**Kick-off: cordless rotary hammer drill, 12 V**

Electricians and kitchen fitters drill dozens of anchor holes in concrete a day, often overhead, then drill wood or steel and drive screws. They now carry two tools. We want one cordless rotary hammer drill that does all three jobs. It is a middle-priced tool; plan for 30,000 a year.

**Work**
- Takes SDS-plus bits: 10 mm shank, about 40 mm inserted.
- At least 850 rpm unloaded, with variable speed and reverse.
- At least 3,500 blows a minute of 0.6 J or more. Blows can be switched off.
- 5 N m at the bit for short spells.
- For screws, at least four torque limits between 1.5 and 4 N m.
- The user leans on it with up to 200 N. A jammed bit must not put more than 12 N m on the wrist.

**Handling**
- At most 2.8 kg with battery.
- Fits the bay of our carrying case: 280 mm long, 290 mm high, 90 mm wide, without a bit.
- Stands upright by itself on a level bench.
- Bits change without a key, with a pull of at most 30 N.
- Lights the work.
- Carries our screwdriver adaptor, 60 mm long on a 10 mm shank.

**Battery**
- Removable, at least 30 Wh.
- Must charge on our present charger for 12 V nickel-metal hydride packs. Its well takes a stem of 33 x 27.4 mm. It touches contact faces 14 mm apart across the stem: a pair 7 mm wide, and 8 mm ahead of it a pair 2.5 mm wide, for the charging return and the temperature reading. The return must be cut inside the pack if the cells overheat.

**Surroundings**
- Concrete dust falls on the nose when drilling overhead. Grease must stay in the gears and out of the motor.

Processes, materials and suppliers are open.

**Design reasoning**

**What the brief asks of the mechanism**

The hard cases are a 200 N push, a jammed bit, and blows that must not depend on the push. I size the rotating parts for 10 N m, about what the stalled motor gives.

**1. Blows come from an air spring.** Ratchet discs would be cheaper, but 200 N over a 1 mm lift gives only 0.2 J. Instead, a piston drives a free hammer through shut-in air. The piston strokes 17.2 mm (2 x 30 x tan 16°) at 4,000 strokes a minute, so its top speed is 3.6 m/s. A 33 g hammer at about twice that speed carries 0.86 J. I estimate 0.7 to 1.2 J, depending on rebound, and up to 240 N of air force.

**2. The motor lies behind the hammer.** In the grip, its 42 mm can and two 2.5 mm walls would make 47 mm, too thick for a hand. Lying lengthwise, it drives parallel shafts. A crank would then need a right-angle gear pair; a wobble bearing works straight from the layshaft.

**3. Two gear stages of 4:1.** A single 16:1 stage with a 12-tooth pinion of module 0.8 needs a wheel of about 154 mm, against a 90 mm bay. Two stages bring 16,000 rpm down to 1,000. The layshaft turns at 4,000 rpm and rocks the piston once a turn. At 10 N m the output teeth carry 10 / 0.024 = 417 N, about 150 MPa at the root over 9 mm of width. The layshaft pinion is case-hardened 16MnCr5; the wheels are sintered steel.

**4. The cylinder is also the output shaft.** It carries the output gear and turns the spindle through two 5 mm cross pins. Each pin takes 10 / (2 x 0.010) = 500 N, or 25 MPa in shear. The front bearing covers the pins, so they need no fixing. Snap rings pass the user's push from cylinder to bearing to clutch case, whose flange bears on the housing.

**5. One dial changes two things.** An eccentric pushes a dog sleeve 4.6 mm forward. This pulls its dogs out of a 3.5 mm mesh and parts them by 1.1 mm, and the blows stop. The sleeve's flange also moves a lock ring, which bridges the torque clutch for hammering and frees it for screws. Going back, the ring reaches its flats after 0.6 mm, before the dogs meet. One hazard stays open until the overload clutch named below is in: a bit jammed while hammering stalls the motor, with about 10 N m at the hand and the rotor's kick on top.

**6. The torque clutch has five slipping steps and a solid one.** Cams in the collar press three pins against a spring of 10.7 N/mm. At the top of the ramps its force is 58 N on the first step and 100 N on the fifth. With friction I estimate 2 to 3.5 N m. On the sixth step, lugs on the clutch plate meet the spring seat after 0.6 mm, so the 1.4 mm ramps can't ride over.

**7. One ball locks the bit.** A 7 mm ball sits in the shank's groove under a hardened ring in the chuck sleeve. The sleeve's spring needs 16 N to start and 26 N at the end of 5.5 mm. The sleeve also covers the hub of the rubber nose cap, so the cap can't come off until the sleeve is held back.

**8. Nine cells in a block, the tenth in the stem.** The charger fixes the chemistry, so 12 V means ten cells. A four-by-three block would be 97 mm one way. Three by three makes a pack of 80 x 78 mm, and the charger's stem has room for one 23 mm cell. Two springy latches hook into the tool's foot. A hollow toe on the tub runs 53 mm forward under the nose, so that the tool also stands with a bit in it. It is 26 mm high and passes 3 mm below the guard's end.

**9. Two housing halves, with metal where position matters.** The halves are PA6-GF30 with 2.5 mm walls, joined by 14 screws. Their cradles close on the needle bearing and the front layshaft bearing with 0.06 mm of nip. A cast base plate sets the distance from motor to layshaft and shuts the grease in. Rubber cords, squeezed from 1.55 to 1.3 mm, seal the gear chamber's parting line. A baffle sends the cooling air through the motor.

**How the pieces are made at 30,000 a year**

- Housing, controls, collar, chuck sleeve and pack shells: injection moulded, with draft and cored sections. TPE grip, bumper and top pad are moulded over each half in one shot.
- Nose cap: rubber, compression moulded, with a bead that strips off the core.
- Clutch case and base plate: die-cast A380, then machined at seats, bores and grooves.
- Spindle, cylinder, layshaft, striker and hammer: turned 16MnCr5, case hardened and ground.
- Separate gears, clutch plate, lock ring and dog sleeve: pressed and sintered, so every level must face the press; the lock ring's groove is turned afterwards.
- Wobble hub, wobble ring and eccentric: metal injection moulded, with stock on the ground seats.
- Piston: turned 6061, hard anodised.
- Contacts, links, clip and plates: stamped. Springs: coiled.
- Bought: motor, 60 A speed switch with reversing lever, cells, bearings, O-rings, snap rings, screws, lamp, 50 A time-lag fuse, thermal switch and thermistor.

**Order of assembly**

1. Put the striker with its rings into the spindle, and pin the spindle in the cylinder.
2. Thread on gear, clutch plate, spring, seat, thrust bearing and thrust plate, then the clutch case with its bearing, pins and collar. Add lock ring and needle bearing behind.
3. Build the layshaft with dog sleeve, wobble drive and input gear. Put the arm through the piston's coupling pin and slide the cylinder over the piston.
4. Screw the motor to the base plate and join it to the layshaft.
5. Fit dial, eccentric, roller, clip and seals to the left half. Lay in the drive, piston spring, switch, lamp and terminals.
6. Close with the right half and drive the screws.
7. Add chuck spring, plate, ball and sleeve. Hold the sleeve back and push on the cap.
8. Weld the cell links, wire the pack, close it over its latches and click it in.

**Check against the brief**

- SDS-plus: met by size; 10.1 mm bore, 38.5 mm of shank inserted.
- Speed: met, 1,000 rpm at the motor's rated speed. The switch gives variable speed and reverse.
- Blow rate: met at the motor's rated speed, 4,000 a minute; the dial stops the blows.
- Blow energy: to be tested; estimate 0.7 to 1.2 J.
- 5 N m: to be tested. I estimate 58 A at 6 N m, above the 50 A fuse, so high torque is for short spells only.
- Torque limits: five by design; their values are to be tested.
- 200 N push: met at the flange, about 1 MPa on some 190 mm² of housing, where damp PA6-GF30 bears about 100 MPa; the whole path is to be tested.
- Jammed bit: not met yet; about 10 N m expected, without the rotor's kick. On the solid clutch step a jam also presses each pin on the nylon cams with about 180 N, which may dent them, so the cams need a steel facing. The 10 N m is the stalled motor alone, and the rotor's momentum adds a kick. Before release the output gear needs an overload clutch that neither lock ring nor collar can bridge; it must slip above 5 N m and hold the kick to the 10 N m that the parts are sized for. The gear has only 2.1 mm between the lock ring's notches and the teeth, so the barrel must grow to take it; the bay leaves 30 mm. The model has neither this clutch, the larger barrel nor the facing yet.
- Mass: met as drawn, 2.48 kg against 2.8. The overload clutch and larger barrel must fit in the 0.32 kg left; mass, bay and standing are to be worked out again with them.
- Case bay: met, 250 x 258 x 79 mm over pad ribs and latch buttons.
- Standing: met on a level bench. The tool is nose-heavy: on the pack alone it would tip forward at 4°, and a long, heavy bit would tip it over. With the toe it tips at about 22°. Its 2.48 kg act some 65 mm behind the toe's front edge, which makes 161 kg mm, against 0.40 x 244 = 98 kg mm for a 12 mm bit 450 mm long, taken as a solid bar. A 12 mm bit 600 mm long still tips it over, with 0.53 x 319 = 169 kg mm, and so does a 16 mm bit 450 mm long, with 0.71 x 244 = 173 kg mm. Such bits, and longer or heavier ones, must come out first.
- Bit change: no key; the spring asks for 26 N at most. With friction and dust the margin under 30 N is thin, so the pull is to be tested.
- Light: met, a lamp in the guard; it leans up 15° and meets the bit's axis some 125 mm ahead of the nose.
- Adaptor: its recess is 70 mm long; the clip's grip is to be tested.
- Battery: met, 10 x 1.2 V x 3 Ah = 36 Wh. Holes per charge, and the life of seals, bearings and brushes at dozens of holes a day, aren't shown yet and need an endurance test.
- Charger: stem and contacts match its well, and a thermal switch cuts the return at 55 °C; to be tested on the charger, also for room under the toe, which lies 26 mm back from the pack's top face.
- Dust and grease: to be tested.
- Cost: not costed; pieces, tooling and assembly must be priced for 30,000 a year.

The trigger's socket grips the switch's plunger with three crush ribs, 0.2 mm tight. They still hold with both sizes 0.07 mm off, where a smooth press fit of 0.09 mm would be loose. The rims of tub and stem are moulded with energy directors 0.3 mm high; welding melts them flat, so the finished pack is drawn without them.

The battery has a weak spot too. The pack is welded shut, so one bad cell or a blown fuse means a new pack, and a stalled motor draws about 97 A (58 x 10 / 6) through the 50 A fuse. Before release the fuse needs a holder that opens from outside, which isn't in the model yet; whether a bad cell may cost a pack is a question for the buyer.

design.py (build123d, millimetres) builds the pieces and their assembly, and ends with product, the parts list, where each made piece names the folder of its shop programs. Its other words: bodies: what moves as one, the first standing still; joins: how the copies of a body hold; joints: a tree, each at 0 in the pose drawn; stops: copies that meet at the end of a range; loops: pins that close a linkage; couples: gears, screws, belts and cables; followers: pushed along until they touch; springs: their two ends; cables: drawn only; order: each copy with the way it comes from, and how far; show: about six seconds of the product at work; bends: pressed aside as the other moves; limbs: a latch, tab or flap that bends as part of its piece; yearly: how many are made in a year; spec: the ratings, loads, sizes and flows of such a product; turn: leaves its place by turning; aside: pushed off its place meanwhile. Part 1 of 3:

FILE: design.py
"""Cordless rotary hammer drill and driver, 12 V: 1,000 rpm, 4,000 blows a minute, SDS-plus."""
import math
from functools import cache

from build123d import *
from build123d import SkipClean


BASE = (Align.CENTER, Align.CENTER, Align.MIN)
TOP = (Align.CENTER, Align.CENTER, Align.MAX)

# ---- Layout: x runs back from the nose, heights are taken from the spindle's axis
AXIS = 224  # the spindle above the floor
LAY_Z, MOTOR_Z = -30, -6  # layshaft and motor
SPINDLE_X, SLEEVE_X, GUIDE_X, BALL_X, COLLAR_X, CASE_X, NOSE_X = 3, 5, 15.5, 17, 28, 27.6, 62
CYLINDER_X, BEARING_X, STRIKER_X, HAMMER_X, PISTON_X = 36, 39, 41.5, 64, 68.5
CLUTCH_X, GEAR_X, LOCK_X, NEEDLE_X = 79, 85, 100.8, 111
LAYSHAFT_X, DOG_X, WOBBLE_X, INPUT_X, PINION_X, PLATE_X, MOTOR_X = 76, 103.5, 135, 143.4, 153, 168, 171
WOBBLE = 16  # tilt of the wobble journal: a stroke of 17.2
COUPLING_X = WOBBLE_X + LAY_Z * math.tan(math.radians(WOBBLE))

# ---- Shafts and bores, as steps of (diameter, length) from the front
SPINDLE = [(17, 2.5), (14, 3), (20.5, 27.5), (19.98, 24)]  # the ball guide rides on the third step
SPINDLE_FLAT = (9, 26)  # over the ball's slot, so that the spring plate reaches the ball: height over the axis, end
SPINDLE_BORE = [(10.1, 44), (14, 13)]  # SDS-plus: a shank of 10 goes in 38.5
KEY_W, KEY_GAP, KEY_START, KEY_END = 2.8, 7.2, 10, 32  # SDS-plus drive keys: they lie short of the slots' run-out, and clear of the idle striker
BALL_D, BALL_LOW, BALL_RUN, SLOT_D = 7, 3.25, 6, 8  # SDS-plus: the ball reaches down to the floor of the shank's groove
CROSS_PIN, CROSS_PIN_HOLE, CROSS_PIN_X, CROSS_PIN_SEAT = (5, 5), 5.1, 42.5, 7.2  # the front bearing shuts the pins in
CYLINDER = [(25.01, 10), (30, 48), (33, 2), (25.8, 8.8), (30, 4.2), (25, 14)]
CYLINDER_BORE = [(20, 24.2), (16.2, 3.1), (12, 2.7), (20, 57)]  # spindle, buffer ring, web, piston
CYLINDER_GROOVE = (24, 1.7, 1.3)  # grooves: diameter, start, width
CYLINDER_AF, CYLINDER_FLATS = 26, [(10, 49), (68.8, 73)]  # the lock ring finds its flats before the dogs meet
CYLINDER_VENT = (5, 32.6)  # holes: diameter, place; frees the air ahead of the hammer
PISTON_PORTS, PISTON_FLAT = [(2, 8), (0.6, 35)], (0.6, 38)  # the idle port and the make-up port breathe along a flat: depth, length
STRIKER, STRIKER_GROOVE, IDLE = [(9.8, 11.5), (13.95, 7), (10, 4)], (10.6, 13.6, 2.7), 6  # off the work, striker and hammer go forward by IDLE
HAMMER, HAMMER_GROOVE = [(11, 2.4), (10, 18.6), (16.9, 12.3)], (13.6, 28.8, 2.7)  # 33 g on 14.7 of air: 0.7 to 1.2 J, up to 240 N; when idle, its head is caught in the buffer ring
PISTON_D, PISTON_L, PISTON_BORE, PISTON_DEPTH, FORK_W, FORK_L = 19.9, 65.5, 17, 43.5, 7, 14.5
COUPLING_D, COUPLING_L, ARM_D, ARM_L, ARM_PLAY = 11, 16, 6, 38.5, 0.05
ARM_ROOT = (6.8, 23.5, 1)  # the arm thickens toward its ring: diameter there, start of the taper, fillet
LAYSHAFT = [(6.005, 5), (8, 1), (14.6, 13), (10, 26.4), (7.98, 33.6), (7.65, 8.5), (6.005, 6)]  # k5 in the ball bearings, f7 in the bushes
LAYSHAFT_AF, LAYSHAFT_FLATS, GEAR_FLAT = 8.4, (27, 45.4), 3.15
HUB_BORE, HUB_FRONT, HUB_REAR, DOG_D, DOG_BORE, DOG_H, DOG_ANGLE = 8.4, 13.5, 8.3, 18.6, 11, 3.5, 55
DOG_LEAD, DOG_L, FLANGE_D, FLANGE_T, DOG_POCKET = 0.7, 14.4, 25, 2.6, (14, 6.5)
RING_D, RING_LIP, JOURNAL_L, JOURNAL_GROOVE = 36, 27, 9.3, (16.2, 3.5, 1.1)  # groove for DIN 471 17 x 1
EDGE, SLIDING = 0.3, 0.15  # chamfer of turned edges; play of a sintered piece on its flats
TIGHT, SEAT, NIP = 0.02, 0.01, 0.06  # interference of a press fit, of a bearing on its shaft, and of a seat that the housing's halves close on

# ---- Gears: module, teeth, profile shift; 4:1 twice
MOTOR_PINION, INPUT_GEAR, LAY_PINION, OUTPUT_GEAR = (0.8, 12, 0.3), (0.8, 48, -0.3), (1, 12, 0.3), (1, 48, -0.3)
RATIO = INPUT_GEAR[1] / MOTOR_PINION[1] * OUTPUT_GEAR[1] / LAY_PINION[1]
BACKLASH, GEAR_W, INPUT_W, INPUT_HUB, INPUT_SEAT = 0.08, 9, 7.5, (14.5, 11.6), 7.95

# ---- Bought bearings: bore, outside, width
FRONT_BEARING, LAY_BEARING, WOBBLE_BEARING = (25, 37, 7), (6, 13, 5), (17, 30, 7)  # the front bearing's seals keep the grease in and the dust out
REAR_BEARING, ROLLER = (6, 19, 6), (3, 7, 3)  # the layshaft's rear bearing takes the air's thrust
NEEDLE_BEARING, THRUST_BEARING, HUB_BUSH = (25, 32, 12), (30.2, 47, 2), (8.03, 10, 8)

# ---- Torque clutch
CLUTCH_D, CLUTCH_T, RAMP_W, RAMP_H, RAMP_ANGLE = 42.6, 6, 8, 1.4, 45  # slips at 2 to 3.5 N m on five steps of the collar, and never while hammering
LUGS, LUG_BORE, LUG_W, LUG_PLAY = 4, 37, 8, 0.6  # on the sixth step, for drilling, the plate's lugs meet the spring seat before the ramps can ride over
LOCK_D, LOCK_W, LOCK_GROOVE, FINGER_IN, FINGER_W, FINGER_L, LOCK_PLAY = 40.4, 8, (34.4, 2.55, 2.9), 33.6, 9, 11, 0.5  # the ring goes onto its flats within 2 degrees each way
THRUST_BORE, THRUST_D, THRUST_T, PINS, PIN_D, PIN_L, PIN_R, PIN_PLAY = 31.4, 48.2, 1.5, 3, 3, 16, 22.5, 0.1  # the standing plate is centred by the case, clear of the cylinder
SPRING_SEAT = (30.8, 47, THRUST_T)  # turns with the spring, and the cylinder keeps it clear of the case
CAM_LIFTS, SETTING_ANGLE, CAM_LOW, CAM_NOTCH, CAM_WALL, CAM_W = (0, 1, 2, 3, 4, 5.3), 20, 1, 0.35, 6.5, 2.6
COLLAR_TURN = (len(CAM_LIFTS) - 1) * SETTING_ANGLE
CASE, CASE_BORE = [(40, 15.4), (53, 22.1), (57, 2.9)], [(33, 11.4), (36.98, 10), (48.6, 19)]
CASE_AF, CASE_DRAFT, CASE_GROOVE, CASE_BORE_GROOVE = 54, 0.4, (38.5, 3.3, 1.6), (38.2, 18.4, 1.6)

# ---- Coil springs: wire, outside, active coils, free length, fitted length
CHUCK_SPRING, CLUTCH_SPRING, DOG_SPRING = (1.5, 24, 2.5, 24.5, 15.5), (3, 36.6, 2, 26, 22), (1.1, 13.4, 4, 20, 15)

# ---- The piston's torsion spring holds it against grease drag when drilling
POST, POST_D, POST_SEAT = (155, 19.5), 7, (0.7, 8.3)  # the coil lies between these heights over the parting
PISTON_SPRING, SPRING_TURNS, SPRING_LEGS, SPRING_ANGLES = (1, 4.5, 1.1), 6, (9.1, 27.7), (12, 52)  # wire, radius, pitch; the legs on the ceiling and on the piston

# ---- Nose
CAP_D, CAP_FACE, CAP_HUB, CAP_L = 32, 26, SPINDLE[2][0], 8.4  # the sleeve shuts the cap's bead into the spindle's neck: the cap comes off only with the sleeve held back
SLEEVE_D, SLEEVE_L, CONE_D, CONE_L, SLEEVE_TRAVEL = 61, 27, 52, 14.5, 5
SCOOPS, SCOOP_R, SCOOP_AT, SCOOP_LEAN = 6, 5, (23.6, 0, 3.7), 27
SLEEVE_BORE, BALL_ROOM = (20.9, 2.5), 24.6  # its land runs on the cap's hub and the spindle, and stays ahead of the rising ball when pulled back to the collar
GUIDE_D, GUIDE_BORE, GUIDE_L, GUIDE_LEAD, WASHER = 28.1, 20.7, 4, 0.8, (20.8, 27, 1)  # the guide is knurled into the sleeve
COLLAR_D, COLLAR_L, COLLAR_NOSE, COLLAR_STEP, COLLAR_WEB, FLUTES = (62.5, 64.5), 33.6, 56, 9.5, (4.5, 7), 12
FLUTE = (5.5, 19)  # half width, length
PIN_X = COLLAR_X + COLLAR_WEB[1] + CAM_LOW

# ---- Housing. Rows: station, low edge, high edge, half width, widest line, fullness of the low and the high side (0 an ellipse, 1 nearly square)
WALL, DRAFT, RIB, RIB_DRAFT, LIP, COWL, SKIN = 2.5, 2, 1.8, 0.6, 1.5, 1.4, 1.5
BARREL = [(NOSE_X, -31.5, 31, 31, 0, 0, 0), (72, -42, 31, 30.5, -2, 0.2, 0.05), (86, -53, 30.5, 30, -4, 0.4, 0.1), (100, -56, 30, 29.5, -5, 0.45, 0.15),
          (125, -56, 29.5, 29, -6, 0.45, 0.2), (150, -57, 29, 28.5, -6, 0.3, 0.25), (180, -59, 28.5, 27.5, -6, 0.1, 0.3), (200, -49.5, 27, 26.5, -6, 0.1, 0.3),
          (218, -42, 23.5, 25.5, -6, 0.1, 0.25), (234, -37, 21.5, 24.5, -7, 0.2, 0.25), (242, -33, 17.5, 21.5, -8, 0.2, 0.2), (246, -27, 11, 16, -9, 0.2, 0.2), (248, -17, -2, 6, -10, 0.1, 0.1)]
GRIP = [(-161, 131, 191, 23, 165, 0.1, 0.1), (-155, 139, 189.5, 19, 166, 0.1, 0.1), (-147, 142, 189.5, 17.5, 166, 0.1, 0.1), (-130, 141.5, 189, 17.5, 166, 0.1, 0.1),
        (-110, 140, 186.5, 17.5, 164, 0.1, 0.1), (-99, 138, 184, 17, 160, 0.1, 0.1), (-93, 133, 182, 16.5, 157, 0.25, 0.1), (-88, 125, 180, 16.5, 154, 0.45, 0.1),
        (-73, 123, 176.5, 16.5, 152, 0.55, 0.1), (-61, 122.5, 181, 17, 152, 0.55, 0.1), (-50, 120, 192, 17.5, 154, 0.5, 0), (-40, 120, 200, 17.5, 156, 0.5, 0)]
GUARD = [(-195, 100.5, 110, 19.5, 105, 1, 1), (-186, 95, 110, 21, 102, 1, 1), (-172, 89, 111, 21.5, 99, 1, 1), (-161, 85, 110, 21.5, 96, 1, 0.8), (-150, 80.5, 102, 21.5, 91, 1, 0.8),
         (-128, 73.5, 94.5, 21, 84, 1, 0.8), (-98, 64, 86, 20.5, 74, 1, 0.7), (-84, 59.5, 83, 20, 70, 1, 0.6), (-70, 56.5, 81.5, 20, 66, 1, 0.45), (-60, 57, 86, 20.5, 68, 1, 0.3),
         (-50, 60, 102, 23, 76, 0.9, 0.2), (-38, 63, 116, 26, 79, 0.7, 0.1), (-26, 64, 120, 27, 81, 0.5, 0.1), (-14, 65, 120, 24, 82, 0.3, 0.1)]
FOOT_Z, FOOT, FOOT_R, FOOT_ROOF = -172, (103, 193.5, 39), (25, 18), (-157.5, -164)  # front, rear, half width; corners; heights of the roof's top and edge
FOOT_MOUTH = (117, 187)
BODIES = {"barrel": BARREL, "grip": GRIP, "guard": GUARD}
LIPS = [("barrel", 2, 172, 215), ("guard", 1, -86, -58), ("grip", 2, -152, -92)]  # body, its low (1) or high (2) edge, from, to

# Outlines on the side, as (x, height)
COWL_LINE = [(50, 42), (50, -62), (100.5, -62), (92.5, -42), (90, -26), (99, -15), (159, 6), (190, 16), (211, 24), (214, 42)]
COWL_BEVEL, BEVEL_PLANE, BEVEL_ANGLE = [(86, -23), (100, -12.5), (122, -6.5), (168, 8.5), (190, 18.5), (230, 46), (230, -60), (86, -60)], Location((0, 0, 27), (-17, 0, 0)), 50  # on a plane that leans with the side
PANEL, PANEL_GROOVE = [(76, 22.5), (71.5, 7), (70.5, -10), (92, -9.8), (162.5, 18), (164, 22.5)], 0.8
PAD, PAD_T, PAD_RIBS, PAD_RIB = [(69, 42), (70, 31), (76, 26.8), (164, 26.2), (174, 29), (176, 42)], 1, (89, 101, 113), 1
BUMPER = [(219, 42), (217, 25), (188, 16.5), (226, 4), (232, -5.5), (226, -16), (190, -33.5), (158.5, -56.5), (141.5, -64.5), (132, -71), (138, -77), (173, -85), (200, -91), (260, -45), (260, 42)]
GRIP_SKIN = [(120, -98), (127, -89), (133, -80.5), (154, -84.5), (200, -96), (200, -151), (187, -151), (180, -137), (170, -115), (161, -92), (152, -89), (145, -94), (147, -108), (155, -141), (151, -151), (143, -155), (120, -155)]
FINGER_PADS = [[(120, -96), (131, -85), (142, -84), (145, -109), (120, -112)], [(130, -125), (149.5, -127), (152.5, -141), (149, -150), (142, -154), (130, -154)]]
GROOVE, GROOVE_ROWS = (1.1, 0.7, 2.4), [(-86.5, 10), (-128.5, 11)]  # wide, deep, pitch; the top groove of each finger pad, and their number
GRIP_SCOOPS, UNDER_SLOTS = [(171, -100), (175.5, -114), (178.5, -128)], [(189, -46.5), (201, -41.5), (213, -36.5)]
WEB_DOTS = [(141.5, -73.5, 8), (141.5, -68, 7), (147, -64.5, 6), (153, -62, 5), (159, -59.5, 3), (165, -57, 2)]  # first dot of a row, and their number
GRIP_DOTS, DOT_D = [(152.5, -104.5, 10), (154.5, -99, 12), (160, -101.5, 10)], 2.3
LOUVRES = [[(172, -9), (171.7, -14), (193, -2)], [(171.5, -16), (171.2, -21), (199, -8.5)], [(171, -23), (170.7, -28), (210, -11)]]
LOUVRE_FRAME, OUTLET_X = [[(170, -8.5), (168.7, -30.3)], [(169.7, -30.3), (194, -20)]], (174, 183)
INLETS, INLET_D = [(235, 4.5), (235, -19)], 8.8
BAFFLE_X, LEAD_Z, LEAD_D = 214, -34.8, 2.8  # the motor's leads, of 2.5 mm2, fill a notch in the baffle
GUARD_BAND, BAND_RISE = [(57, -107), (64.5, -94.5), (69, -96), (79, -128), (60, -134)], 1.4
NOTCH = [(73.5, -103), (92, -94.5), (98, -114.5), (78.5, -119.7)]
CHANNEL, CHANNEL_W, CHANNEL_L, CLIP_AT = Location((83, -125), 18), 13.5, 70, -8.5  # holds the screwdriver adaptor
MARKS = [[(127, -17), (128.5, -16.5), (125.5, -9.5), (127.5, -8.5), (126.5, -7), (121.5, -9.5), (122.5, -11), (124, -10.2)],
         [(76, -25), (78.5, -22.5), (81, -27.5), (78.5, -27.5)], [(80, -22.5), (82.5, -22.5), (85, -27.5), (82.5, -27.5)], [(84, -22.5), (88, -22.5), (88, -27.5), (86.5, -27.5)],
         [(75, -32), (80, -29.5), (83, -30.5), (87.5, -30.5), (87.5, -33.5), (83, -33.5), (80, -34.5)]]  # the dial is read by these
EYE, EYE_BOSS = (190, -163), (11.5, 0, 18)  # the boss of the heel's screw: diameter, from, to
SCREWS = [(75, 26.5), (121, 25), (180, 23), (236.5, 11.5), (237, -28.5), (181, -44), (168.5, -54), (114, -46.5), (75.5, -45), (71, -76), (151, -118), (179, -119.5), EYE, (97, -167)]
SCREW_SEAT, SCREW_L, PILOT = 8.5, 16, 2.4
PILOT_L = SCREW_L - SCREW_SEAT + 0.8
# The gear chamber's seals run from the clutch case to the base plate
UPPER_SEAL = [(66.5, 28.5), (66.5, 30.4), (74, 30.4), (100, 29.4), (166.2, 28.2), (166.2, 16)]
LOWER_SEAL = [(63.6, -26.5), (63.6, -31), (67, -37), (75, -41.8), (90, -41.8), (97, -45), (108, -45), (112, -43.3), (117, -43.3), (122, -47.5), (131, -50.9), (152, -50.9), (155, -52.1), (166.2, -52.1), (166.2, -43)]
SEAL, SEAL_GROOVE, FLOOR_T = (1, 1.55), (1.4, 1.3), 3  # wide, high: squeezed 16%

# ---- Controls
DIAL, DIAL_D, DIAL_SEAT, DIAL_NECK, DIAL_POINTS, DIAL_TURN = (111, LAY_Z), 36, 26.5, (12, 4.5), 60, 120
DIAL_BAR, DIAL_CROWN = (10, 9.5), 42
DIAL_PEG_R, DIAL_GAP, SQUARE, DIAL_SCREW_L = 13, 0.2, (6.4, 4.4), 13
THROW, THROW_LEAD, ECCENTRIC_D, ROLLER_POST = 6, 5, 17, (4.2, 6.8)  # its roller runs on the dog sleeve's flange, and ends 5 past dead centre
TRIGGER, TRIGGER_SIZE, TRIGGER_TRAVEL, PLUNGER = (109.5, -73), (21.5, 18, 25), 8, (8, 38)
SWITCH, SWITCH_SIZE, TRIGGER_LUG = (156, -79), (22, 16, 34), (10, 2.6, 1.5)
SLIDE, SLIDE_SIZE, SLIDE_TRAVEL, LEVER_X = (141, -56.5), (22, 39, 7), 3, 148
SLIDE_DISH, DISH_FLOOR = (26, 9.5), 16
LAMP, LAMP_TILT, LENS, LAMP_PLATE = (62.8, -50.7), 15, (9, 17, 3), (12, 22, 1.5)
MOTOR_D, MOTOR_L, MOTOR_BOSS, MOTOR_SCREWS, MOTOR_SHAFT, MOTOR_FLAT = 42, 60, (17.5, 4.5), 29, 5, 2  # size 755
PLATE_R, PLATE_T, PLATE_MOUTH, MOTOR_REGISTER = (24, 15), 3, -4.5, 17.55  # radii about motor and layshaft; the bearing seat's mouth
CRUSH_RIBS = (MOTOR_Z + 22.5, MOTOR_Z, LAY_Z, LAY_Z - 10)  # behind the base plate

# ---- Battery
PACK_X, PACK, PACK_R, PACK_WALL, PACK_SEAM, PACK_H = 153, (80, 78), 18, 2.2, 36, AXIS + FOOT_Z
PACK_FLUTES, LATCH_W, LATCH_Z, LEDGE = 22, 23, (27, 49.3), (34.1, 2.5)
FLUTE_R, FLUTE_DEPTH, FLUTE_TOP, PACK_CHAMFER = 8, 1.15, PACK_H - 8.5, (1.6, 3.5)
TOE = (53, 40, 26, 8)  # reach, width, height, corners: it passes below the guard, and keeps the tool standing with a bit of 12 x 450
FLUTE_PLACES = [(x, side * (PACK[1] / 2 + FLUTE_R - FLUTE_DEPTH)) for x in (PACK_FLUTES, -PACK_FLUTES) for side in (1, -1)]
LATCH_LEG, LATCH_ROOT, CATCH, PACK_TONGUE = (35.4, 37.2), 18, 1.9, (1, 1.2, 60)
CELL_D, CELL_L, CELL_PITCH, CELL_WASHER = 23, 43, 23.1, (9, 22, 0.5)  # sub-C at its largest; the washer keeps the link off the can
LINK, FUSE, THERMISTOR = (30, 13, 0.3), (6.3, 32), (2.5, 6)  # a link warms by 35 K at 58 A, the current for 6 N m
CELL_Z = PACK_WALL + LINK[2]
CELL_CHAIN = [(1, 1), (1, 0), (1, -1), (0, -1), (-1, -1), (-1, 0), (-1, 1), (0, 1), (0, 0)]  # in series; the tenth stands on the stem's floor
STEM_X, STEM, STEM_BORE, STEM_WALL, STEM_WINDOWS = 167, (33, 27.4), (29, 23.3), 1.5, [(-14.2, -5), (11.2, 14.2)]
STEM_FLOOR = PACK_H - PACK_WALL + STEM_WALL
STEM_TOP = STEM_FLOOR + CELL_L
HEAD, HEAD_TOP, HEAD_WALL, DUCT, DUCT_TOP = (-11.3, 7, 13.1), 105, 1.2, (31, 6), 99  # front, rear, width; the duct takes the leads over the top cell
FINS, FIN_W, FIN_TOP = [(HEAD[0], -9.6), (-6.6, -5.3), (5.3, HEAD[1])], 17, 107  # they stand over the contacts, so that nothing flat can bridge them
PAD_SIZE, PAD_WINDOW = (70, 56, 6), (13, 24)  # the window's place and side
BLOCK, BLOCK_Z, BLOCK_SCREWS = (18, 17, 2.5), -108, 4.5
# Bent strips: centre line, thickness, inner radius, width
TOOL_CONTACT = ([(1.5, 0.25), (10, 0.25), (10, -9), (6.9, -15.5), (8.9, -18.5)], 0.5, 1, 10)
PACK_CONTACT = ([(6.75, -7.5), (6.75, 0.7), (4.65, 0.7), (4.65, -8.5)], 0.5, 0.45, 7)
CHARGE_CONTACT, CHARGE_X = (*PACK_CONTACT[:3], 2.5), -8  # for the charger only
BARB = (0.3, 1.8, -1.7)  # on the edges of its inner leg: out, long, the shoulder's height
CONTACT_HOLE, CLIP_HOLE = 2.4, 3.2
CLIP, CLIP_WINDOW = ([(-6.1, 17), (-4.6, 13.5), (-6.4, 0.2), (6.4, 0.2), (4.6, 13.5), (6.1, 17)], 0.4, 1.6, 20), (8, 5, 7)


# ---------------------------------------------------------------- Shared features
def length(steps):
    return sum(run for _, run in steps)

def contour(steps, edge=EDGE, inside=False):
    """The (radius, z) corners of a stepped shaft or bore, with the ends, and the edges that stand out of a shaft, chamfered."""
    points, z, way = [], 0, 1 if inside else -1
    for k, (d, run) in enumerate(steps):
        proud = [not 0 <= j < len(steps) or (not inside and d - steps[j][0] > 2 * edge) for j in (k - 1, k + 1)]
        points += [(d / 2 + way * edge, z), (d / 2, z + edge)] if edge and proud[0] else [(d / 2, z)]
        z += run
        points += [(d / 2, z - edge), (d / 2 + way * edge, z)] if edge and proud[1] else [(d / 2, z)]
    return points


def revolved(points):
    with BuildPart() as part:
        with BuildSketch(Plane.XZ):
            Polygon(*points, align=None)
        revolve(axis=Axis.Z)
    return part.part


def shaft(steps, bore=None, edge=EDGE):
    return revolved(contour(steps, edge) + (contour(bore, edge, True)[::-1] if bore else [(0, length(steps)), (0, 0)]))


def ring(bore, outside, width, z=0):
    return revolved([(bore / 2, z), (outside / 2, z), (outside / 2, z + width), (bore / 2, z + width)])


def groove(d, z, width, to=60):
    return ring(min(d, to), max(d, to), width, z)

def flatted(d, across):
    """A round with two flats."""
    with BuildSketch() as section:
        Circle(d / 2)
        Rectangle(d, across, mode=Mode.INTERSECT)
    return section.sketch


def d_shape(d, flat):
    with BuildSketch() as section:
        Circle(d / 2)
        with Locations((0, flat)):
            Rectangle(d, d, align=(Align.CENTER, Align.MIN), mode=Mode.SUBTRACT)
    return section.sketch


def teeth(module, count, shift):
    """An involute outline of 20 degrees: a pinion has a tooth on +x, a wheel a gap."""
    pitch, pressure, first = module * count / 2, math.radians(20), 0 if shift > 0 else 180 / count
    base, tip, root = pitch * math.cos(pressure), pitch + module * (1 + shift), pitch - module * (1.25 - shift)
    involute = lambda a: math.tan(a) - a
    half = (module * (math.pi / 2 + 2 * shift * math.tan(pressure)) - BACKLASH) / (2 * pitch) + involute(pressure)
    at = lambda r, side: Vector(r, 0).rotate(Axis.Z, first + side * math.degrees(half - involute(math.acos(min(base / r, 1)))))
    start = max(base, root)
    tooth = [Edge.make_three_point_arc(*(at(r, side) for r in (start, (start + tip) / 2, tip))) for side in (-1, 1)]
    tooth += [Edge.make_line(at(root, side), at(start, side)) for side in (-1, 1) if root < start]
    tooth += [Edge.make_line(at(tip, -1), at(tip, 1)), Edge.make_line(at(root, 1), at(root, -1).rotate(Axis.Z, 360 / count))]
    outline = Face(Wire([edge.rotate(Axis.Z, 360 / count * k) for k in range(count) for edge in tooth]))
    return outline if outline.normal_at().Z > 0 else -outline


def dogs(turn):
    with BuildSketch() as outline:
        with PolarLocations(0, 3, turn):
            Polygon((0, 0), *(Vector(DOG_D, 0).rotate(Axis.Z, side * DOG_ANGLE / 2) for side in (-1, 1)), align=None)
        Circle(DOG_D / 2, mode=Mode.INTERSECT)
        Circle(DOG_BORE / 2, mode=Mode.SUBTRACT)
    return outline.sketch


def ramps(high, grow=0):
    """Two ramp teeth on one diameter, standing on z = 0 toward -z."""
    with BuildPart() as part:
        with BuildSketch(Plane.XZ):
            Trapezoid(RAMP_W + grow, high, RAMP_ANGLE, rotation=180, align=(Align.CENTER, Align.MIN))
        extrude(amount=CLUTCH_D, both=True)
    return part.part


def bent(line, thick, radius, width):
    with BuildPart() as part:
        with BuildLine(Plane.XZ) as path:
            FilletPolyline(*line, radius=radius + thick / 2)
        with BuildSketch(Plane(path.line @ 0, x_dir=(0, 1, 0), z_dir=path.line % 0)):
            Rectangle(width, thick)
        sweep()
    return part.part


# ---------------------------------------------------------------- Chuck
def make_cap():
    bore, (head, head_l), neck = SPINDLE_BORE[0][0] / 2, SPINDLE[0], SPINDLE[1][0]
    with BuildPart() as cap:
        add(revolved([(bore - 0.2, 0), (CAP_FACE / 2, 0), (CAP_D / 2, SLEEVE_X - 0.8), (CAP_D / 2, SLEEVE_X), (CAP_HUB / 2, SLEEVE_X), (CAP_HUB / 2, CAP_L - 1), (CAP_HUB / 2 - 0.5, CAP_L), (neck / 2, CAP_L),
                      (neck / 2, SPINDLE_X + head_l), (head / 2, SPINDLE_X + head_l), (head / 2, SPINDLE_X), (bore - 0.2, SPINDLE_X)]))  # the lip wipes the shank
        fillet(cap.edges().filter_by(GeomType.CIRCLE).group_by(Axis.Z)[0], 1.2)
    return cap.part


def make_sleeve():
    r, bore, land, grip, seat = SLEEVE_D / 2, SLEEVE_BORE[0] / 2, SLEEVE_BORE[1], GUIDE_D / 2 - 0.045, GUIDE_X - SLEEVE_X
    with BuildPart() as scoop:
        with BuildSketch(Plane.XZ):
            SlotOverall(2 * CONE_L + 2 * SCOOP_R, 2 * SCOOP_R, rotation=90)
            Rectangle(SCOOP_R, 4 * CONE_L, align=(Align.MIN, Align.CENTER), mode=Mode.INTERSECT)
        revolve(axis=Axis.Z)
    with BuildPart() as sleeve:
        add(revolved([(bore, 0), (13.7, 0), (13.9, 6.5), (14.9, 6.5), (15.1, 0), (CAP_D / 2, 0), (CONE_D / 2, CONE_L), (r - 0.2, CONE_L + 0.5), (r, SLEEVE_L), (r - 2, SLEEVE_L), (r - 2.2, CONE_L + 2.7), (22.7, CONE_L + 2.5),
                      (17.4, 7.5), (16.2, 7.5), (16, 16), (grip + 0.1, 16), (grip, seat + GUIDE_L), (grip, seat), (BALL_ROOM / 2 + 0.1, seat), (BALL_ROOM / 2, land), (bore + 0.04, land)]))
        fillet(sleeve.edges().filter_by(GeomType.CIRCLE).filter_by(lambda e: e.radius > r - 0.5), 1)
        with PolarLocations(0, SCOOPS, 40):
            add((Location(SCOOP_AT, (0, SCOOP_LEAN, 0)) * Pos(0, 0, CONE_L) * scoop.part).split(Plane.XY.offset(CONE_L), Keep.BOTTOM), mode=Mode.SUBTRACT)
    return sleeve.part


def make_ball_guide():
    with BuildPart() as guide:
        add(ring(GUIDE_BORE, GUIDE_D, GUIDE_L))
        chamfer(guide.edges().filter_by(GeomType.CIRCLE).group_by(Axis.Z)[0].sort_by(SortBy.RADIUS)[0], GUIDE_LEAD)  # lets the ball rise
    return guide.part


def make_spring_plate():
    bore, outside, thick = WASHER
    with BuildPart() as plate:
        with BuildSketch():
            Circle(outside / 2)
            add(d_shape(bore, SPINDLE_FLAT[0] + 0.2), rotation=90, mode=Mode.SUBTRACT)
        extrude(amount=thick)
    return plate.part


def make_spindle():
    with BuildPart() as spindle:
        add(shaft(SPINDLE, SPINDLE_BORE))
        with BuildSketch(Plane.XY.offset(KEY_START)):  # drive keys
            Rectangle(KEY_W, SPINDLE_BORE[0][0] + 1)
            Rectangle(KEY_W, KEY_GAP, mode=Mode.SUBTRACT)
        extrude(amount=KEY_END - KEY_START)
        with Locations((-SPINDLE_FLAT[0] - 2, 0, 0)):
            Box(4, 20, SPINDLE_FLAT[1], align=BASE, mode=Mode.SUBTRACT)
        with BuildSketch(Plane.XZ):  # the ball's slot narrows toward the bore, so that the ball can't fall in
            with Locations((-BALL_LOW - SLOT_D / 2, BALL_X - SPINDLE_X + BALL_RUN / 2)):
                SlotCenterToCenter(BALL_RUN, SLOT_D, rotation=90)
                Rectangle(SLOT_D, 3 * SLOT_D, align=(Align.MIN, Align.CENTER), mode=Mode.INTERSECT)
        revolve(axis=Axis((-BALL_LOW - SLOT_D / 2, 0, 0), (0, 0, 1)), mode=Mode.SUBTRACT)
        with BuildSketch(Plane.YZ.offset(-BALL_LOW - SLOT_D / 2)):
            with Locations((0, BALL_X - SPINDLE_X + BALL_RUN / 2)):
                SlotCenterToCenter(BALL_RUN, SLOT_D, rotation=90)
        extrude(amount=-SLOT_D, mode=Mode.SUBTRACT)
        for side in (1, -1):
            with Locations(Plane((side * CROSS_PIN_SEAT, 0, CROSS_PIN_X - SPINDLE_X), z_dir=(side, 0, 0))):
                Cylinder(CROSS_PIN_HOLE / 2, CROSS_PIN[1], align=BASE, mode=Mode.SUBTRACT)
    return spindle.part


# ---------------------------------------------------------------- Hammer works
def make_cylinder():
    with BuildPart() as cylinder:
        add(shaft(CYLINDER, CYLINDER_BORE))
        add(groove(*CYLINDER_GROOVE), mode=Mode.SUBTRACT)
        for start, end in CYLINDER_FLATS:  # drive the clutch plate and the lock ring
            with Locations(*((0, side * (CYLINDER_AF / 2 + 2), start) for side in (1, -1))):
                Box(20, 4, end - start, align=BASE, mode=Mode.SUBTRACT)
        for d, z in ((CROSS_PIN_HOLE, CROSS_PIN_X - CYLINDER_X), CYLINDER_VENT):
            with Locations((0, 0, z)):
                Cylinder(d / 2, 40, rotation=(0, 90, 0), mode=Mode.SUBTRACT)
    return cylinder.part


def make_striker():
    with BuildPart() as striker:
        add(shaft(STRIKER))
        add(groove(*STRIKER_GROOVE), mode=Mode.SUBTRACT)
    return striker.part


def make_hammer():
    with BuildPart() as hammer:
        add(shaft(HAMMER))
        add(groove(*HAMMER_GROOVE), mode=Mode.SUBTRACT)
    return hammer.part


def make_piston():
    with BuildPart() as piston:
        add(shaft([(PISTON_D, PISTON_L)]))
        add(revolved([(0, 0), *contour([(PISTON_BORE, PISTON_DEPTH)], inside=True)[:2], (PISTON_BORE / 2, PISTON_DEPTH), (0, PISTON_DEPTH)]), mode=Mode.SUBTRACT)
        with Locations((0, 0, PISTON_L)):
            Box(PISTON_D, FORK_W, FORK_L, align=TOP, mode=Mode.SUBTRACT)
        with Locations((0, 0, COUPLING_X - PISTON_X)):
            Cylinder(COUPLING_D / 2, PISTON_D + 1, rotation=(90, 0, 0), mode=Mode.SUBTRACT)
        with Locations((0, PISTON_D / 2, 0)):
            Box(PISTON_D, 2 * PISTON_FLAT[0], PISTON_FLAT[1], align=BASE, mode=Mode.SUBTRACT)
        for d, z in PISTON_PORTS:
            with Locations(Plane((0, 0, z), z_dir=(0, 1, 0))):
                Cylinder(d / 2, PISTON_D, align=BASE, mode=Mode.SUBTRACT)
    return piston.part


def make_coupling():
    with BuildPart() as pin:
        add(shaft([(COUPLING_D - ARM_PLAY, COUPLING_L)]))
        with Locations((0, 0, COUPLING_L / 2)):
            Cylinder(ARM_D / 2, COUPLING_D, rotation=(0, 90, 0), mode=Mode.SUBTRACT)
    return pin.part


def make_wobble_ring(stock=0):
    (_, seat, width), (root, start, blend), r = WOBBLE_BEARING, ARM_ROOT, (ARM_D - ARM_PLAY) / 2
    with BuildPart() as part:
        Cylinder(RING_D / 2, width + 2)
        with Locations(Rot(0, -90, 0)):
            add(revolved([(0, seat / 2 + 2), (root / 2, seat / 2 + 2), (r, start), (r, ARM_L - 0.5), (r - 0.5, ARM_L), (0, ARM_L)]))
            Cylinder(r + stock, ARM_L - 0.5, align=BASE)
        fillet(part.edges().filter_by(GeomType.BSPLINE), blend)
        Cylinder(RING_LIP / 2, width + 2, mode=Mode.SUBTRACT)
        with Locations((0, 0, -width / 2)):  # the lip is in front, where the air's thrust draws it onto the bearing
            Cylinder((seat - TIGHT) / 2 - stock, width + 1, align=BASE, mode=Mode.SUBTRACT)
    return part.part


def make_wobble_hub(stock=0):
    seat, _, width = WOBBLE_BEARING
    tilted = Plane.XY.rotated((0, -WOBBLE, 0))
    with BuildPart() as hub:
        Cylinder(DOG_D / 2, HUB_FRONT, align=TOP)
        split(bisect_by=tilted.offset(-width / 2 - 1), keep=Keep.BOTTOM)
        with Locations(tilted.offset(-width / 2)):
            Cylinder((seat + SEAT) / 2 + stock, JOURNAL_L, align=BASE)
            Cylinder(seat / 2 + 1.8, 2, align=TOP)  # shoulder for the inner ring
        add(tilted * groove(*JOURNAL_GROOVE, to=seat + 1), mode=Mode.SUBTRACT)
        Cylinder(5.75, HUB_REAR, align=BASE)
        with BuildSketch(Plane.XY.offset(-HUB_FRONT)):
            add(dogs(60))
        extrude(amount=-DOG_H)
        chamfer(hub.edges().group_by(Axis.Z)[0].filter_by(GeomType.LINE), DOG_LEAD)
        Cylinder(HUB_BORE / 2, 4 * HUB_FRONT, mode=Mode.SUBTRACT)
        with Locations((0, 0, -HUB_FRONT)):
            Cylinder(HUB_BUSH[1] / 2 - stock, 2 * HUB_BUSH[2], align=BASE, mode=Mode.SUBTRACT)  # H7: the bushes are sold oversize
    return hub.part


def make_dog_sleeve():
    with BuildPart() as sleeve:
        Cylinder(FLANGE_D / 2, FLANGE_T, align=BASE)
        Cylinder(DOG_D / 2, DOG_L, align=BASE)
        with BuildSketch(Plane.XY.offset(DOG_L)):
            add(dogs(0))
        extrude(amount=DOG_H + 0.1)
        chamfer(sleeve.edges().group_by(Axis.Z)[-1].filter_by(GeomType.LINE), DOG_LEAD)
        Cylinder(DOG_POCKET[0] / 2, DOG_POCKET[1], align=BASE, mode=Mode.SUBTRACT)  # seats the spring
        with BuildSketch():
            add(flatted(LAYSHAFT[3][0] + SLIDING, LAYSHAFT_AF + SLIDING))
        extrude(amount=DOG_L, mode=Mode.SUBTRACT)
    return sleeve.part


# ---------------------------------------------------------------- Gears and clutch
def make_layshaft():
    start, end = LAYSHAFT_FLATS
    with BuildPart() as part:
        add(shaft(LAYSHAFT))
        with BuildSketch(Plane.XY.offset(length(LAYSHAFT[:2]))):
            Circle(10)
            add(teeth(*LAY_PINION), mode=Mode.SUBTRACT)
        extrude(amount=LAYSHAFT[2][1], mode=Mode.SUBTRACT)
        with Locations(*((0, side * (LAYSHAFT_AF / 2 + 1), start) for side in (1, -1))):  # drive the dog sleeve
            Box(10, 2, end - start, align=BASE, mode=Mode.SUBTRACT)
        with Locations((0, GEAR_FLAT + 1, length(LAYSHAFT[:5]))):  # drives the input gear, and is its stop
            Box(10, 2, length(LAYSHAFT), align=BASE, mode=Mode.SUBTRACT)
    return part.part


def pinion_bore():
    return d_shape(MOTOR_SHAFT + 0.08, MOTOR_FLAT + 0.04)  # the flat drives, retaining compound fills the play


def make_motor_pinion():
    with BuildPart() as pinion:
        with BuildSketch():
            add(teeth(*MOTOR_PINION))
            add(pinion_bore(), mode=Mode.SUBTRACT)
        extrude(amount=GEAR_W + 1)
    return pinion.part


def input_holes():
    with BuildSketch() as holes:
        add(d_shape(LAYSHAFT[5][0] + SLIDING, GEAR_FLAT + SLIDING / 2))
        with PolarLocations(11.5, 6):
            Circle(2.5)
    return holes.sketch


def make_input_gear(stock=0):
    hub, hub_l = INPUT_HUB
    with BuildPart() as gear:
        with BuildSketch(Plane.XY.offset(hub_l)):
            add(teeth(*INPUT_GEAR))
        extrude(amount=INPUT_W)
        Cylinder(hub / 2, hub_l, align=BASE)  # keeps the wobble hub in its place
        extrude(input_holes(), hub_l + INPUT_W, mode=Mode.SUBTRACT)
        Cylinder(INPUT_SEAT / 2 - stock, hub_l, align=BASE, mode=Mode.SUBTRACT)  # the hub is pressed on, the flat behind it drives
    return gear.part


def output_bore():
    """The bore, and a notch for each finger of the lock ring."""
    with BuildSketch() as bore:
        add(flatted(LOCK_D + 0.3, FINGER_W + 0.3))
        Circle((CYLINDER[1][0] + SLIDING) / 2)
    return bore.sketch


def make_output_gear():
    with BuildPart() as gear:
        add(ramps(RAMP_H) & Cylinder(CLUTCH_D / 2, GEAR_W, mode=Mode.PRIVATE))
        with BuildSketch():
            add(teeth(*OUTPUT_GEAR))
        extrude(amount=GEAR_W)
        extrude(output_bore(), GEAR_W, both=True, mode=Mode.SUBTRACT)
    return gear.part


def lugs():
    with BuildSketch() as outline:
        with PolarLocations(CLUTCH_D / 2, LUGS, 180 / LUGS):
            Rectangle(LUG_W, LUG_W)
        Circle(LUG_BORE / 2, mode=Mode.SUBTRACT)
    return outline.sketch


def make_clutch_plate():
    with BuildPart() as plate:
        with BuildSketch():
            Circle(CLUTCH_D / 2)
            add(flatted(CYLINDER[1][0] + SLIDING, CYLINDER_AF + SLIDING), mode=Mode.SUBTRACT)
        extrude(amount=CLUTCH_T)
        extrude(lugs(), CAM_LIFTS[-1] + LUG_PLAY - CLUTCH_SPRING[4])
        Cylinder(CLUTCH_D / 2, 2 * CLUTCH_SPRING[4], mode=Mode.INTERSECT)
        with Locations((0, 0, CLUTCH_T)):
            add(ramps(RAMP_H + 0.1, 0.1), mode=Mode.SUBTRACT)
    return plate.part


def lock_bore():
    return flatted(CYLINDER[4][0] + SLIDING, CYLINDER_AF + LOCK_PLAY)


def fingers():
    with BuildSketch() as outline:
        Rectangle(LOCK_D + 2, FINGER_W)
        Circle(FINGER_IN / 2, mode=Mode.SUBTRACT)
    return outline.sketch


def make_lock_ring(grooved=True):
    with BuildPart() as part:
        Cylinder(LOCK_D / 2 + 1, LOCK_W, align=BASE)
        extrude(fingers(), -FINGER_L)
        Cylinder(LOCK_D / 2, 4 * FINGER_L, rotation=(0, 0, 90), mode=Mode.INTERSECT)
        extrude(lock_bore(), LOCK_W, mode=Mode.SUBTRACT)
        if grooved:
            add(groove(*LOCK_GROOVE), mode=Mode.SUBTRACT)  # for the dog sleeve's flange
    return part.part


def make_thrust_plate():
    return ring(THRUST_BORE, THRUST_D, THRUST_T)


def make_spring_seat():
    return ring(*SPRING_SEAT)


def make_case(drilled=True):
    outline = contour(CASE, 0)
    outline[2] = (CASE[1][0] / 2 - CASE_DRAFT, CASE[0][1])  # the body stays as cast
    with BuildPart() as case:
        add(revolved(outline + contour(CASE_BORE, 0)[::-1]))
        with BuildSketch():  # flats keep it from turning in the housing
            add(flatted(CASE[2][0], CASE_AF))
        extrude(amount=length(CASE), mode=Mode.INTERSECT)
        add([groove(*CASE_GROOVE), groove(*CASE_BORE_GROOVE, to=30)], mode=Mode.SUBTRACT)
        if drilled:
            with PolarLocations(PIN_R, PINS):
                Cylinder((PIN_D + PIN_PLAY) / 2, length(CASE_BORE[:2]), align=BASE, mode=Mode.SUBTRACT)
    return case.part


def make_collar():
    (front, rear), nose, (web, cam), bore = (d / 2 for d in COLLAR_D), COLLAR_NOSE / 2, COLLAR_WEB, CASE[0][0] / 2 + 0.15
    stop, wall = math.degrees(PIN_D / 2 / PIN_R), (360 / PINS - COLLAR_TURN) / 2
    track = [(-wall, CAM_WALL), (-stop - 0.2, CAM_WALL), (-stop, 0)]  # (angle, height): a wall at each end, a notch at each setting
    for k, (low, high) in enumerate(zip(CAM_LIFTS, CAM_LIFTS[1:])):
        track += [(k * SETTING_ANGLE + 1.5, low), ((k + 1) * SETTING_ANGLE - 4.5, high + CAM_NOTCH), ((k + 1) * SETTING_ANGLE - 1.5, high)]
    track += [(COLLAR_TURN + stop, CAM_LIFTS[-1]), (COLLAR_TURN + stop + 0.2, CAM_WALL), (COLLAR_TURN + wall, CAM_WALL)]
    with BuildPart() as cams:
        for angle, high in track:
            with BuildSketch(Plane.XZ.rotated((0, 0, -angle))):
                with Locations((PIN_R + 0.1, cam - 1)):
                    Trapezoid(CAM_W, 1 + CAM_LOW + high, 89, align=(Align.CENTER, Align.MIN))
        loft(ruled=True)
    with BuildPart() as flute:
        with BuildSketch(Plane.YZ.offset(front - 2.5)):
            with Locations((0, COLLAR_STEP + 1)):
                Ellipse(*FLUTE)
            with Locations((0, COLLAR_STEP + 1)):
                Rectangle(12, 22, align=(Align.CENTER, Align.MAX), mode=Mode.SUBTRACT)
                Rectangle(2 * FLUTE[0], 1, align=(Align.CENTER, Align.MAX))
        extrude(amount=5)
        with BuildPart(mode=Mode.SUBTRACT):  # its floor: a shallow rim round a hollow
            with Locations((0, 0, COLLAR_STEP)):
                Cone(front - 1.3, rear - 1.3, COLLAR_L - COLLAR_STEP, align=BASE)
            with Locations((front + 16.1, 0, COLLAR_STEP)):
                Cylinder(18, 52, rotation=(0, 5.2, 0), mode=Mode.SUBTRACT)
    with BuildPart() as collar:
        add(revolved([(nose - 0.1, 0), (nose, COLLAR_STEP), (front - 0.6, COLLAR_STEP), (front, COLLAR_STEP + 0.6), (rear, COLLAR_L), (rear - 2.8, COLLAR_L), (front - 3, COLLAR_STEP + WALL),
                      (nose - 2.2, COLLAR_STEP + WALL), (nose - 2.3, cam), (bore, cam), (bore, web), (nose - 2.3, web), (nose - 2.2, 0)]))
        with PolarLocations(0, PINS):
            add(cams.part)
        with BuildSketch(Plane.XY.offset(COLLAR_STEP + 1)):  # ribs that run on the clutch case
            with PolarLocations(CASE[1][0] / 2 - 0.2, FLUTES // 2, 180 / FLUTES):
                Rectangle(3.9, RIB, align=(Align.MIN, Align.CENTER))
        extrude(amount=COLLAR_L - COLLAR_STEP - 2, taper=RIB_DRAFT)
        with PolarLocations(0, FLUTES):
            add(flute.part, mode=Mode.SUBTRACT)
    return collar.part

def plate_outline(less=0):
    """Two rounds, about the motor and the layshaft, and their tangents."""
    (big, small), apart = (r - less for r in PLATE_R), MOTOR_Z - LAY_Z
    lean = math.degrees(math.acos((big - small) / apart))
    with BuildSketch() as outline:
        Circle(big)
        with Locations((apart, 0)):
            Circle(small)
        Polygon(*(Vector(x, 0) + Vector(r, 0).rotate(Axis.Z, side * lean) for x, r, side in ((0, big, -1), (apart, small, -1), (apart, small, 1), (0, big, 1))), align=None)
    return outline.sketch

def make_base_plate():
    apart, (_, seat, width) = MOTOR_Z - LAY_Z, REAR_BEARING
    with BuildPart() as plate:
        with BuildSketch():
            add(plate_outline())
        extrude(amount=PLATE_T, taper=2)
        with BuildSketch():  # a rim that centres it in the housing
            add(plate_outline(2))
            add(plate_outline(4), mode=Mode.SUBTRACT)
        extrude(amount=-2)
        with Locations((apart, 0, 0)):
            Cone(seat / 2 + 2.8, seat / 2 + 3, -PLATE_MOUTH, align=TOP)
        with Locations((apart, 0, PLATE_MOUTH)):  # blind, to keep the grease from the motor
            Cylinder(seat / 2 - 2, width + 0.3, align=BASE, mode=Mode.SUBTRACT)
            Cylinder(seat / 2, width, align=BASE, mode=Mode.SUBTRACT)
        Cylinder(MOTOR_REGISTER / 2, 4 * PLATE_T, mode=Mode.SUBTRACT)
        with GridLocations(1, MOTOR_SCREWS, 1, 2):
            Cylinder(2.25, 4 * PLATE_T, mode=Mode.SUBTRACT)
    return plate.part


# ---------------------------------------------------------------- Controls
def make_dial():
    """z points out of the housing from its seat, x along the pointer."""
    (wide, high), (neck, neck_l), r = DIAL_BAR, DIAL_NECK, DIAL_D / 2
    crown = lambda less: Pos(0, 0, high - DIAL_CROWN) * Rot(90, 0, 0) * Solid.make_sphere(DIAL_CROWN - less)
    with BuildPart() as hollows:  # cored out on both sides of the neck
        with BuildSketch(Plane.XY.offset(DIAL_GAP)):
            with GridLocations(21, 1, 2, 1):
                RectangleRounded(7.5, wide - 3.5, 1)
        extrude(amount=high, taper=3)
        add(crown(2.4), mode=Mode.INTERSECT)
    with BuildPart() as marks:
        with BuildSketch(Plane.XY.offset(WALL + 1)):
            with Locations((9.5, 0)):  # pointer
                RegularPolygon(4.4, 3)
            for x in (10, 12.3, 14.6):  # thumb grooves
                SlotArc(Edge.make_circle(x, start_angle=145, end_angle=215), 1.1)
        extrude(amount=high)
        add(crown(0.7), mode=Mode.SUBTRACT)
    with BuildPart() as dial:
        with BuildSketch(Plane.XY.offset(WALL)):
            add(flatted(DIAL_D - 1.6, wide + 1))
        extrude(amount=high, taper=4)
        add(crown(0), mode=Mode.INTERSECT)
        fillet(dial.edges().filter_by(lambda edge: edge.bounding_box().min.Z > WALL + 1), 1)
        with Locations((0, 0, DIAL_GAP)):
            Cone(r, r - 0.4, WALL - DIAL_GAP, align=BASE)
            Cone(neck / 2 - 0.03, neck / 2 + 0.03, neck_l + DIAL_GAP, align=TOP)
        add([hollows.part, marks.part], mode=Mode.SUBTRACT)
        with BuildSketch(Plane.XY.offset(-neck_l)):
            Rectangle(SQUARE[0] + 0.2, SQUARE[0] + 0.2)
        extrude(amount=SQUARE[1] + 0.2, taper=0.5, mode=Mode.SUBTRACT)
        with Locations((0, 0, -neck_l)):  # for the eccentric's screw
            Cylinder(1.15, DIAL_SCREW_L - WALL + 1, align=BASE, mode=Mode.SUBTRACT)
        with Locations((0, DIAL_PEG_R, DIAL_GAP)):  # stop peg
            Cylinder(1.5, 1.4, align=TOP)
        with Locations(*((x, side * (wide + 1.6) / 2, WALL) for x in (9.5, 12, 14.5) for side in (1, -1))):  # finger grooves
            Cone(0.6, 1.3, high - WALL, align=BASE, mode=Mode.SUBTRACT)
    return dial.part


def make_eccentric(stock=0):
    """In the dial's axes, from the end of its neck."""
    with BuildPart() as eccentric:
        Cylinder(ECCENTRIC_D / 2, WALL, align=TOP)
        with BuildSketch():
            Rectangle(SQUARE[0], SQUARE[0])
        extrude(amount=SQUARE[1], taper=0.5)
        Cylinder(1.6, 4 * WALL, mode=Mode.SUBTRACT)
        with Locations(Vector(THROW, 0, -WALL).rotate(Axis.Z, THROW_LEAD)):
            Cone(ROLLER_POST[0] / 2, ROLLER_POST[0] / 2 + 0.1, ROLLER_POST[1], align=TOP)
            Cylinder((ROLLER[0] + SEAT / 2) / 2 + stock, ROLLER_POST[1] + ROLLER[2], align=TOP)
    return eccentric.part


def make_trigger():
    """z points back from the finger's face."""
    deep, wide, high = TRIGGER_SIZE
    with BuildPart() as trigger:
        with BuildSketch(Plane.XY.offset(deep)):
            RectangleRounded(high, wide, 3.5)
        extrude(amount=-deep, taper=1)
        fillet(trigger.edges().group_by(Axis.Z)[0], 2.8)
        with BuildSketch(Plane.XY.offset(deep)):
            RectangleRounded(high - 3.6, wide - 3.6, 1.8)
        extrude(amount=2 - deep, taper=1, mode=Mode.SUBTRACT)
        with Locations((0, wide / 2, deep), (0, -wide / 2, deep)):  # lugs that keep it in the housing
            Box(*TRIGGER_LUG, align=TOP)
        with Locations((0, 0, 2)):  # socket for the switch's plunger
            Cone(PLUNGER[0] / 2 + 1.6, PLUNGER[0] / 2 + 1.4, 8, align=BASE)
            Cylinder(PLUNGER[0] / 2 + 0.1, 8, align=BASE, mode=Mode.SUBTRACT)
            with PolarLocations(PLUNGER[0] / 2 + 0.4, 3):  # crush ribs take up the scatter of both sizes
                Cylinder(0.5, 8, align=BASE)
    return trigger.part


def make_slide():
    long, across, high = SLIDE_SIZE
    with BuildPart() as slide:
        with BuildSketch(Plane.XZ):
            SlotOverall(long, high)
        extrude(amount=across / 2, both=True)
        chamfer(slide.faces().filter_by(Axis.Y).edges(), 1.5)
        with BuildSketch(Plane.XY.offset(-high / 2)):  # cored from below; the slot takes the switch's lever
            with Locations((0, 10), (0, -10)):
                RectangleRounded(long - 5, 13, 1.5)
            Rectangle(long - 3, 3.15)
        extrude(amount=high - 2, taper=0.5, mode=Mode.SUBTRACT)
        with Locations((0, across / 2, 0), (0, -across / 2, 0)):  # thumb ridges
            Box(12, 0.8, 1.2)
    return slide.part


def make_lamp_cover():
    """z points along the light, from the inside of the wall."""
    with BuildPart() as cover:
        Box(*LAMP_PLATE, align=TOP)
        with BuildSketch():
            Ellipse(LENS[0] / 2, LENS[1] / 2)
        extrude(amount=LENS[2] - 0.6)
        with Locations((0, 0, LENS[2] - 3.8)):
            add(Sphere(4.8, mode=Mode.PRIVATE) & Cylinder(LENS[0] / 2 - 0.3, 6, align=BASE, mode=Mode.PRIVATE))
        Cone(3.9, 4.05, 8, align=TOP)  # holds the lamp
        with Locations((0, 0, -8)):
            Cone(2.66, 2.58, 8.2, align=BASE, mode=Mode.SUBTRACT)
    return cover.part


def make_clip():
    long, high, z = CLIP_WINDOW
    with BuildPart() as clip:
        add(bent(*CLIP))
        Cylinder(CLIP_HOLE / 2, 2, mode=Mode.SUBTRACT)
        with Locations((0, 0, z)):
            Box(20, long, high, mode=Mode.SUBTRACT)
    return clip.part


def make_terminal_block():
    with BuildPart() as block:
        Box(*BLOCK, align=TOP)
        with GridLocations(1, 2 * BLOCK_SCREWS, 1, 2):
            Cone(2.3, 2.5, 7.5, align=TOP)
            Cylinder(0.9, 7.5, align=TOP, mode=Mode.SUBTRACT)
    return block.part


def make_tool_contact():
    with BuildPart() as contact:
        add(bent(*TOOL_CONTACT))
        with Locations((BLOCK_SCREWS, 0, 0)):
            Cylinder(CONTACT_HOLE / 2, 2, mode=Mode.SUBTRACT)
    return contact.part


# ---------------------------------------------------------------- Battery
def pack_outline(less=0):
    with BuildSketch() as outline:
        RectangleRounded(PACK[0] - 2 * less, PACK[1] - 2 * less, PACK_R - less)
    return outline.sketch


def pack_tongue(play=0):
    """Locates the lid on the tub for welding; with play, the lid's rebate."""
    thick, high, span = PACK_TONGUE
    with BuildPart() as tongue:
        with BuildSketch(Plane.XY.offset(PACK_SEAM)):
            add(pack_outline(PACK_WALL - thick - play))
            add(pack_outline(PACK_WALL + play), mode=Mode.SUBTRACT)
            Rectangle(PACK[0], span + 2 * play, mode=Mode.INTERSECT)
        extrude(amount=high + play)
    return tongue.part


def stem_rim(less=0):
    with BuildSketch() as outline:
        SlotOverall(*(v - 2 * math.tan(math.radians(RIB_DRAFT)) * (STEM_TOP - PACK_H) - 2 * less for v in STEM))
    return outline.sketch


def weld_bead(outline, z):
    """The energy director on a rim, as moulded; welding melts it flat."""
    with BuildPart() as bead:
        for less, lean, mode in ((0.25, 40, Mode.ADD), (0.85, -40, Mode.SUBTRACT)):
            with BuildSketch(Plane.XY.offset(z)):
                add(outline(less))
            extrude(amount=0.3, taper=lean, mode=mode)
        Box(PACK[0], PACK_TONGUE[2], 3 * z, mode=Mode.INTERSECT)  # clear of the latches and flutes
    return bead.part


def tub_windows():
    with BuildPart() as windows:
        with BuildSketch(Plane.XZ):
            with Locations((0, PACK_SEAM)):
                Trapezoid(LATCH_W + 1, PACK_SEAM - LATCH_Z[0] + 0.5, 89, rotation=180, align=(Align.CENTER, Align.MIN))
        extrude(amount=PACK[1] / 2 + 2, both=True)
    return windows.part
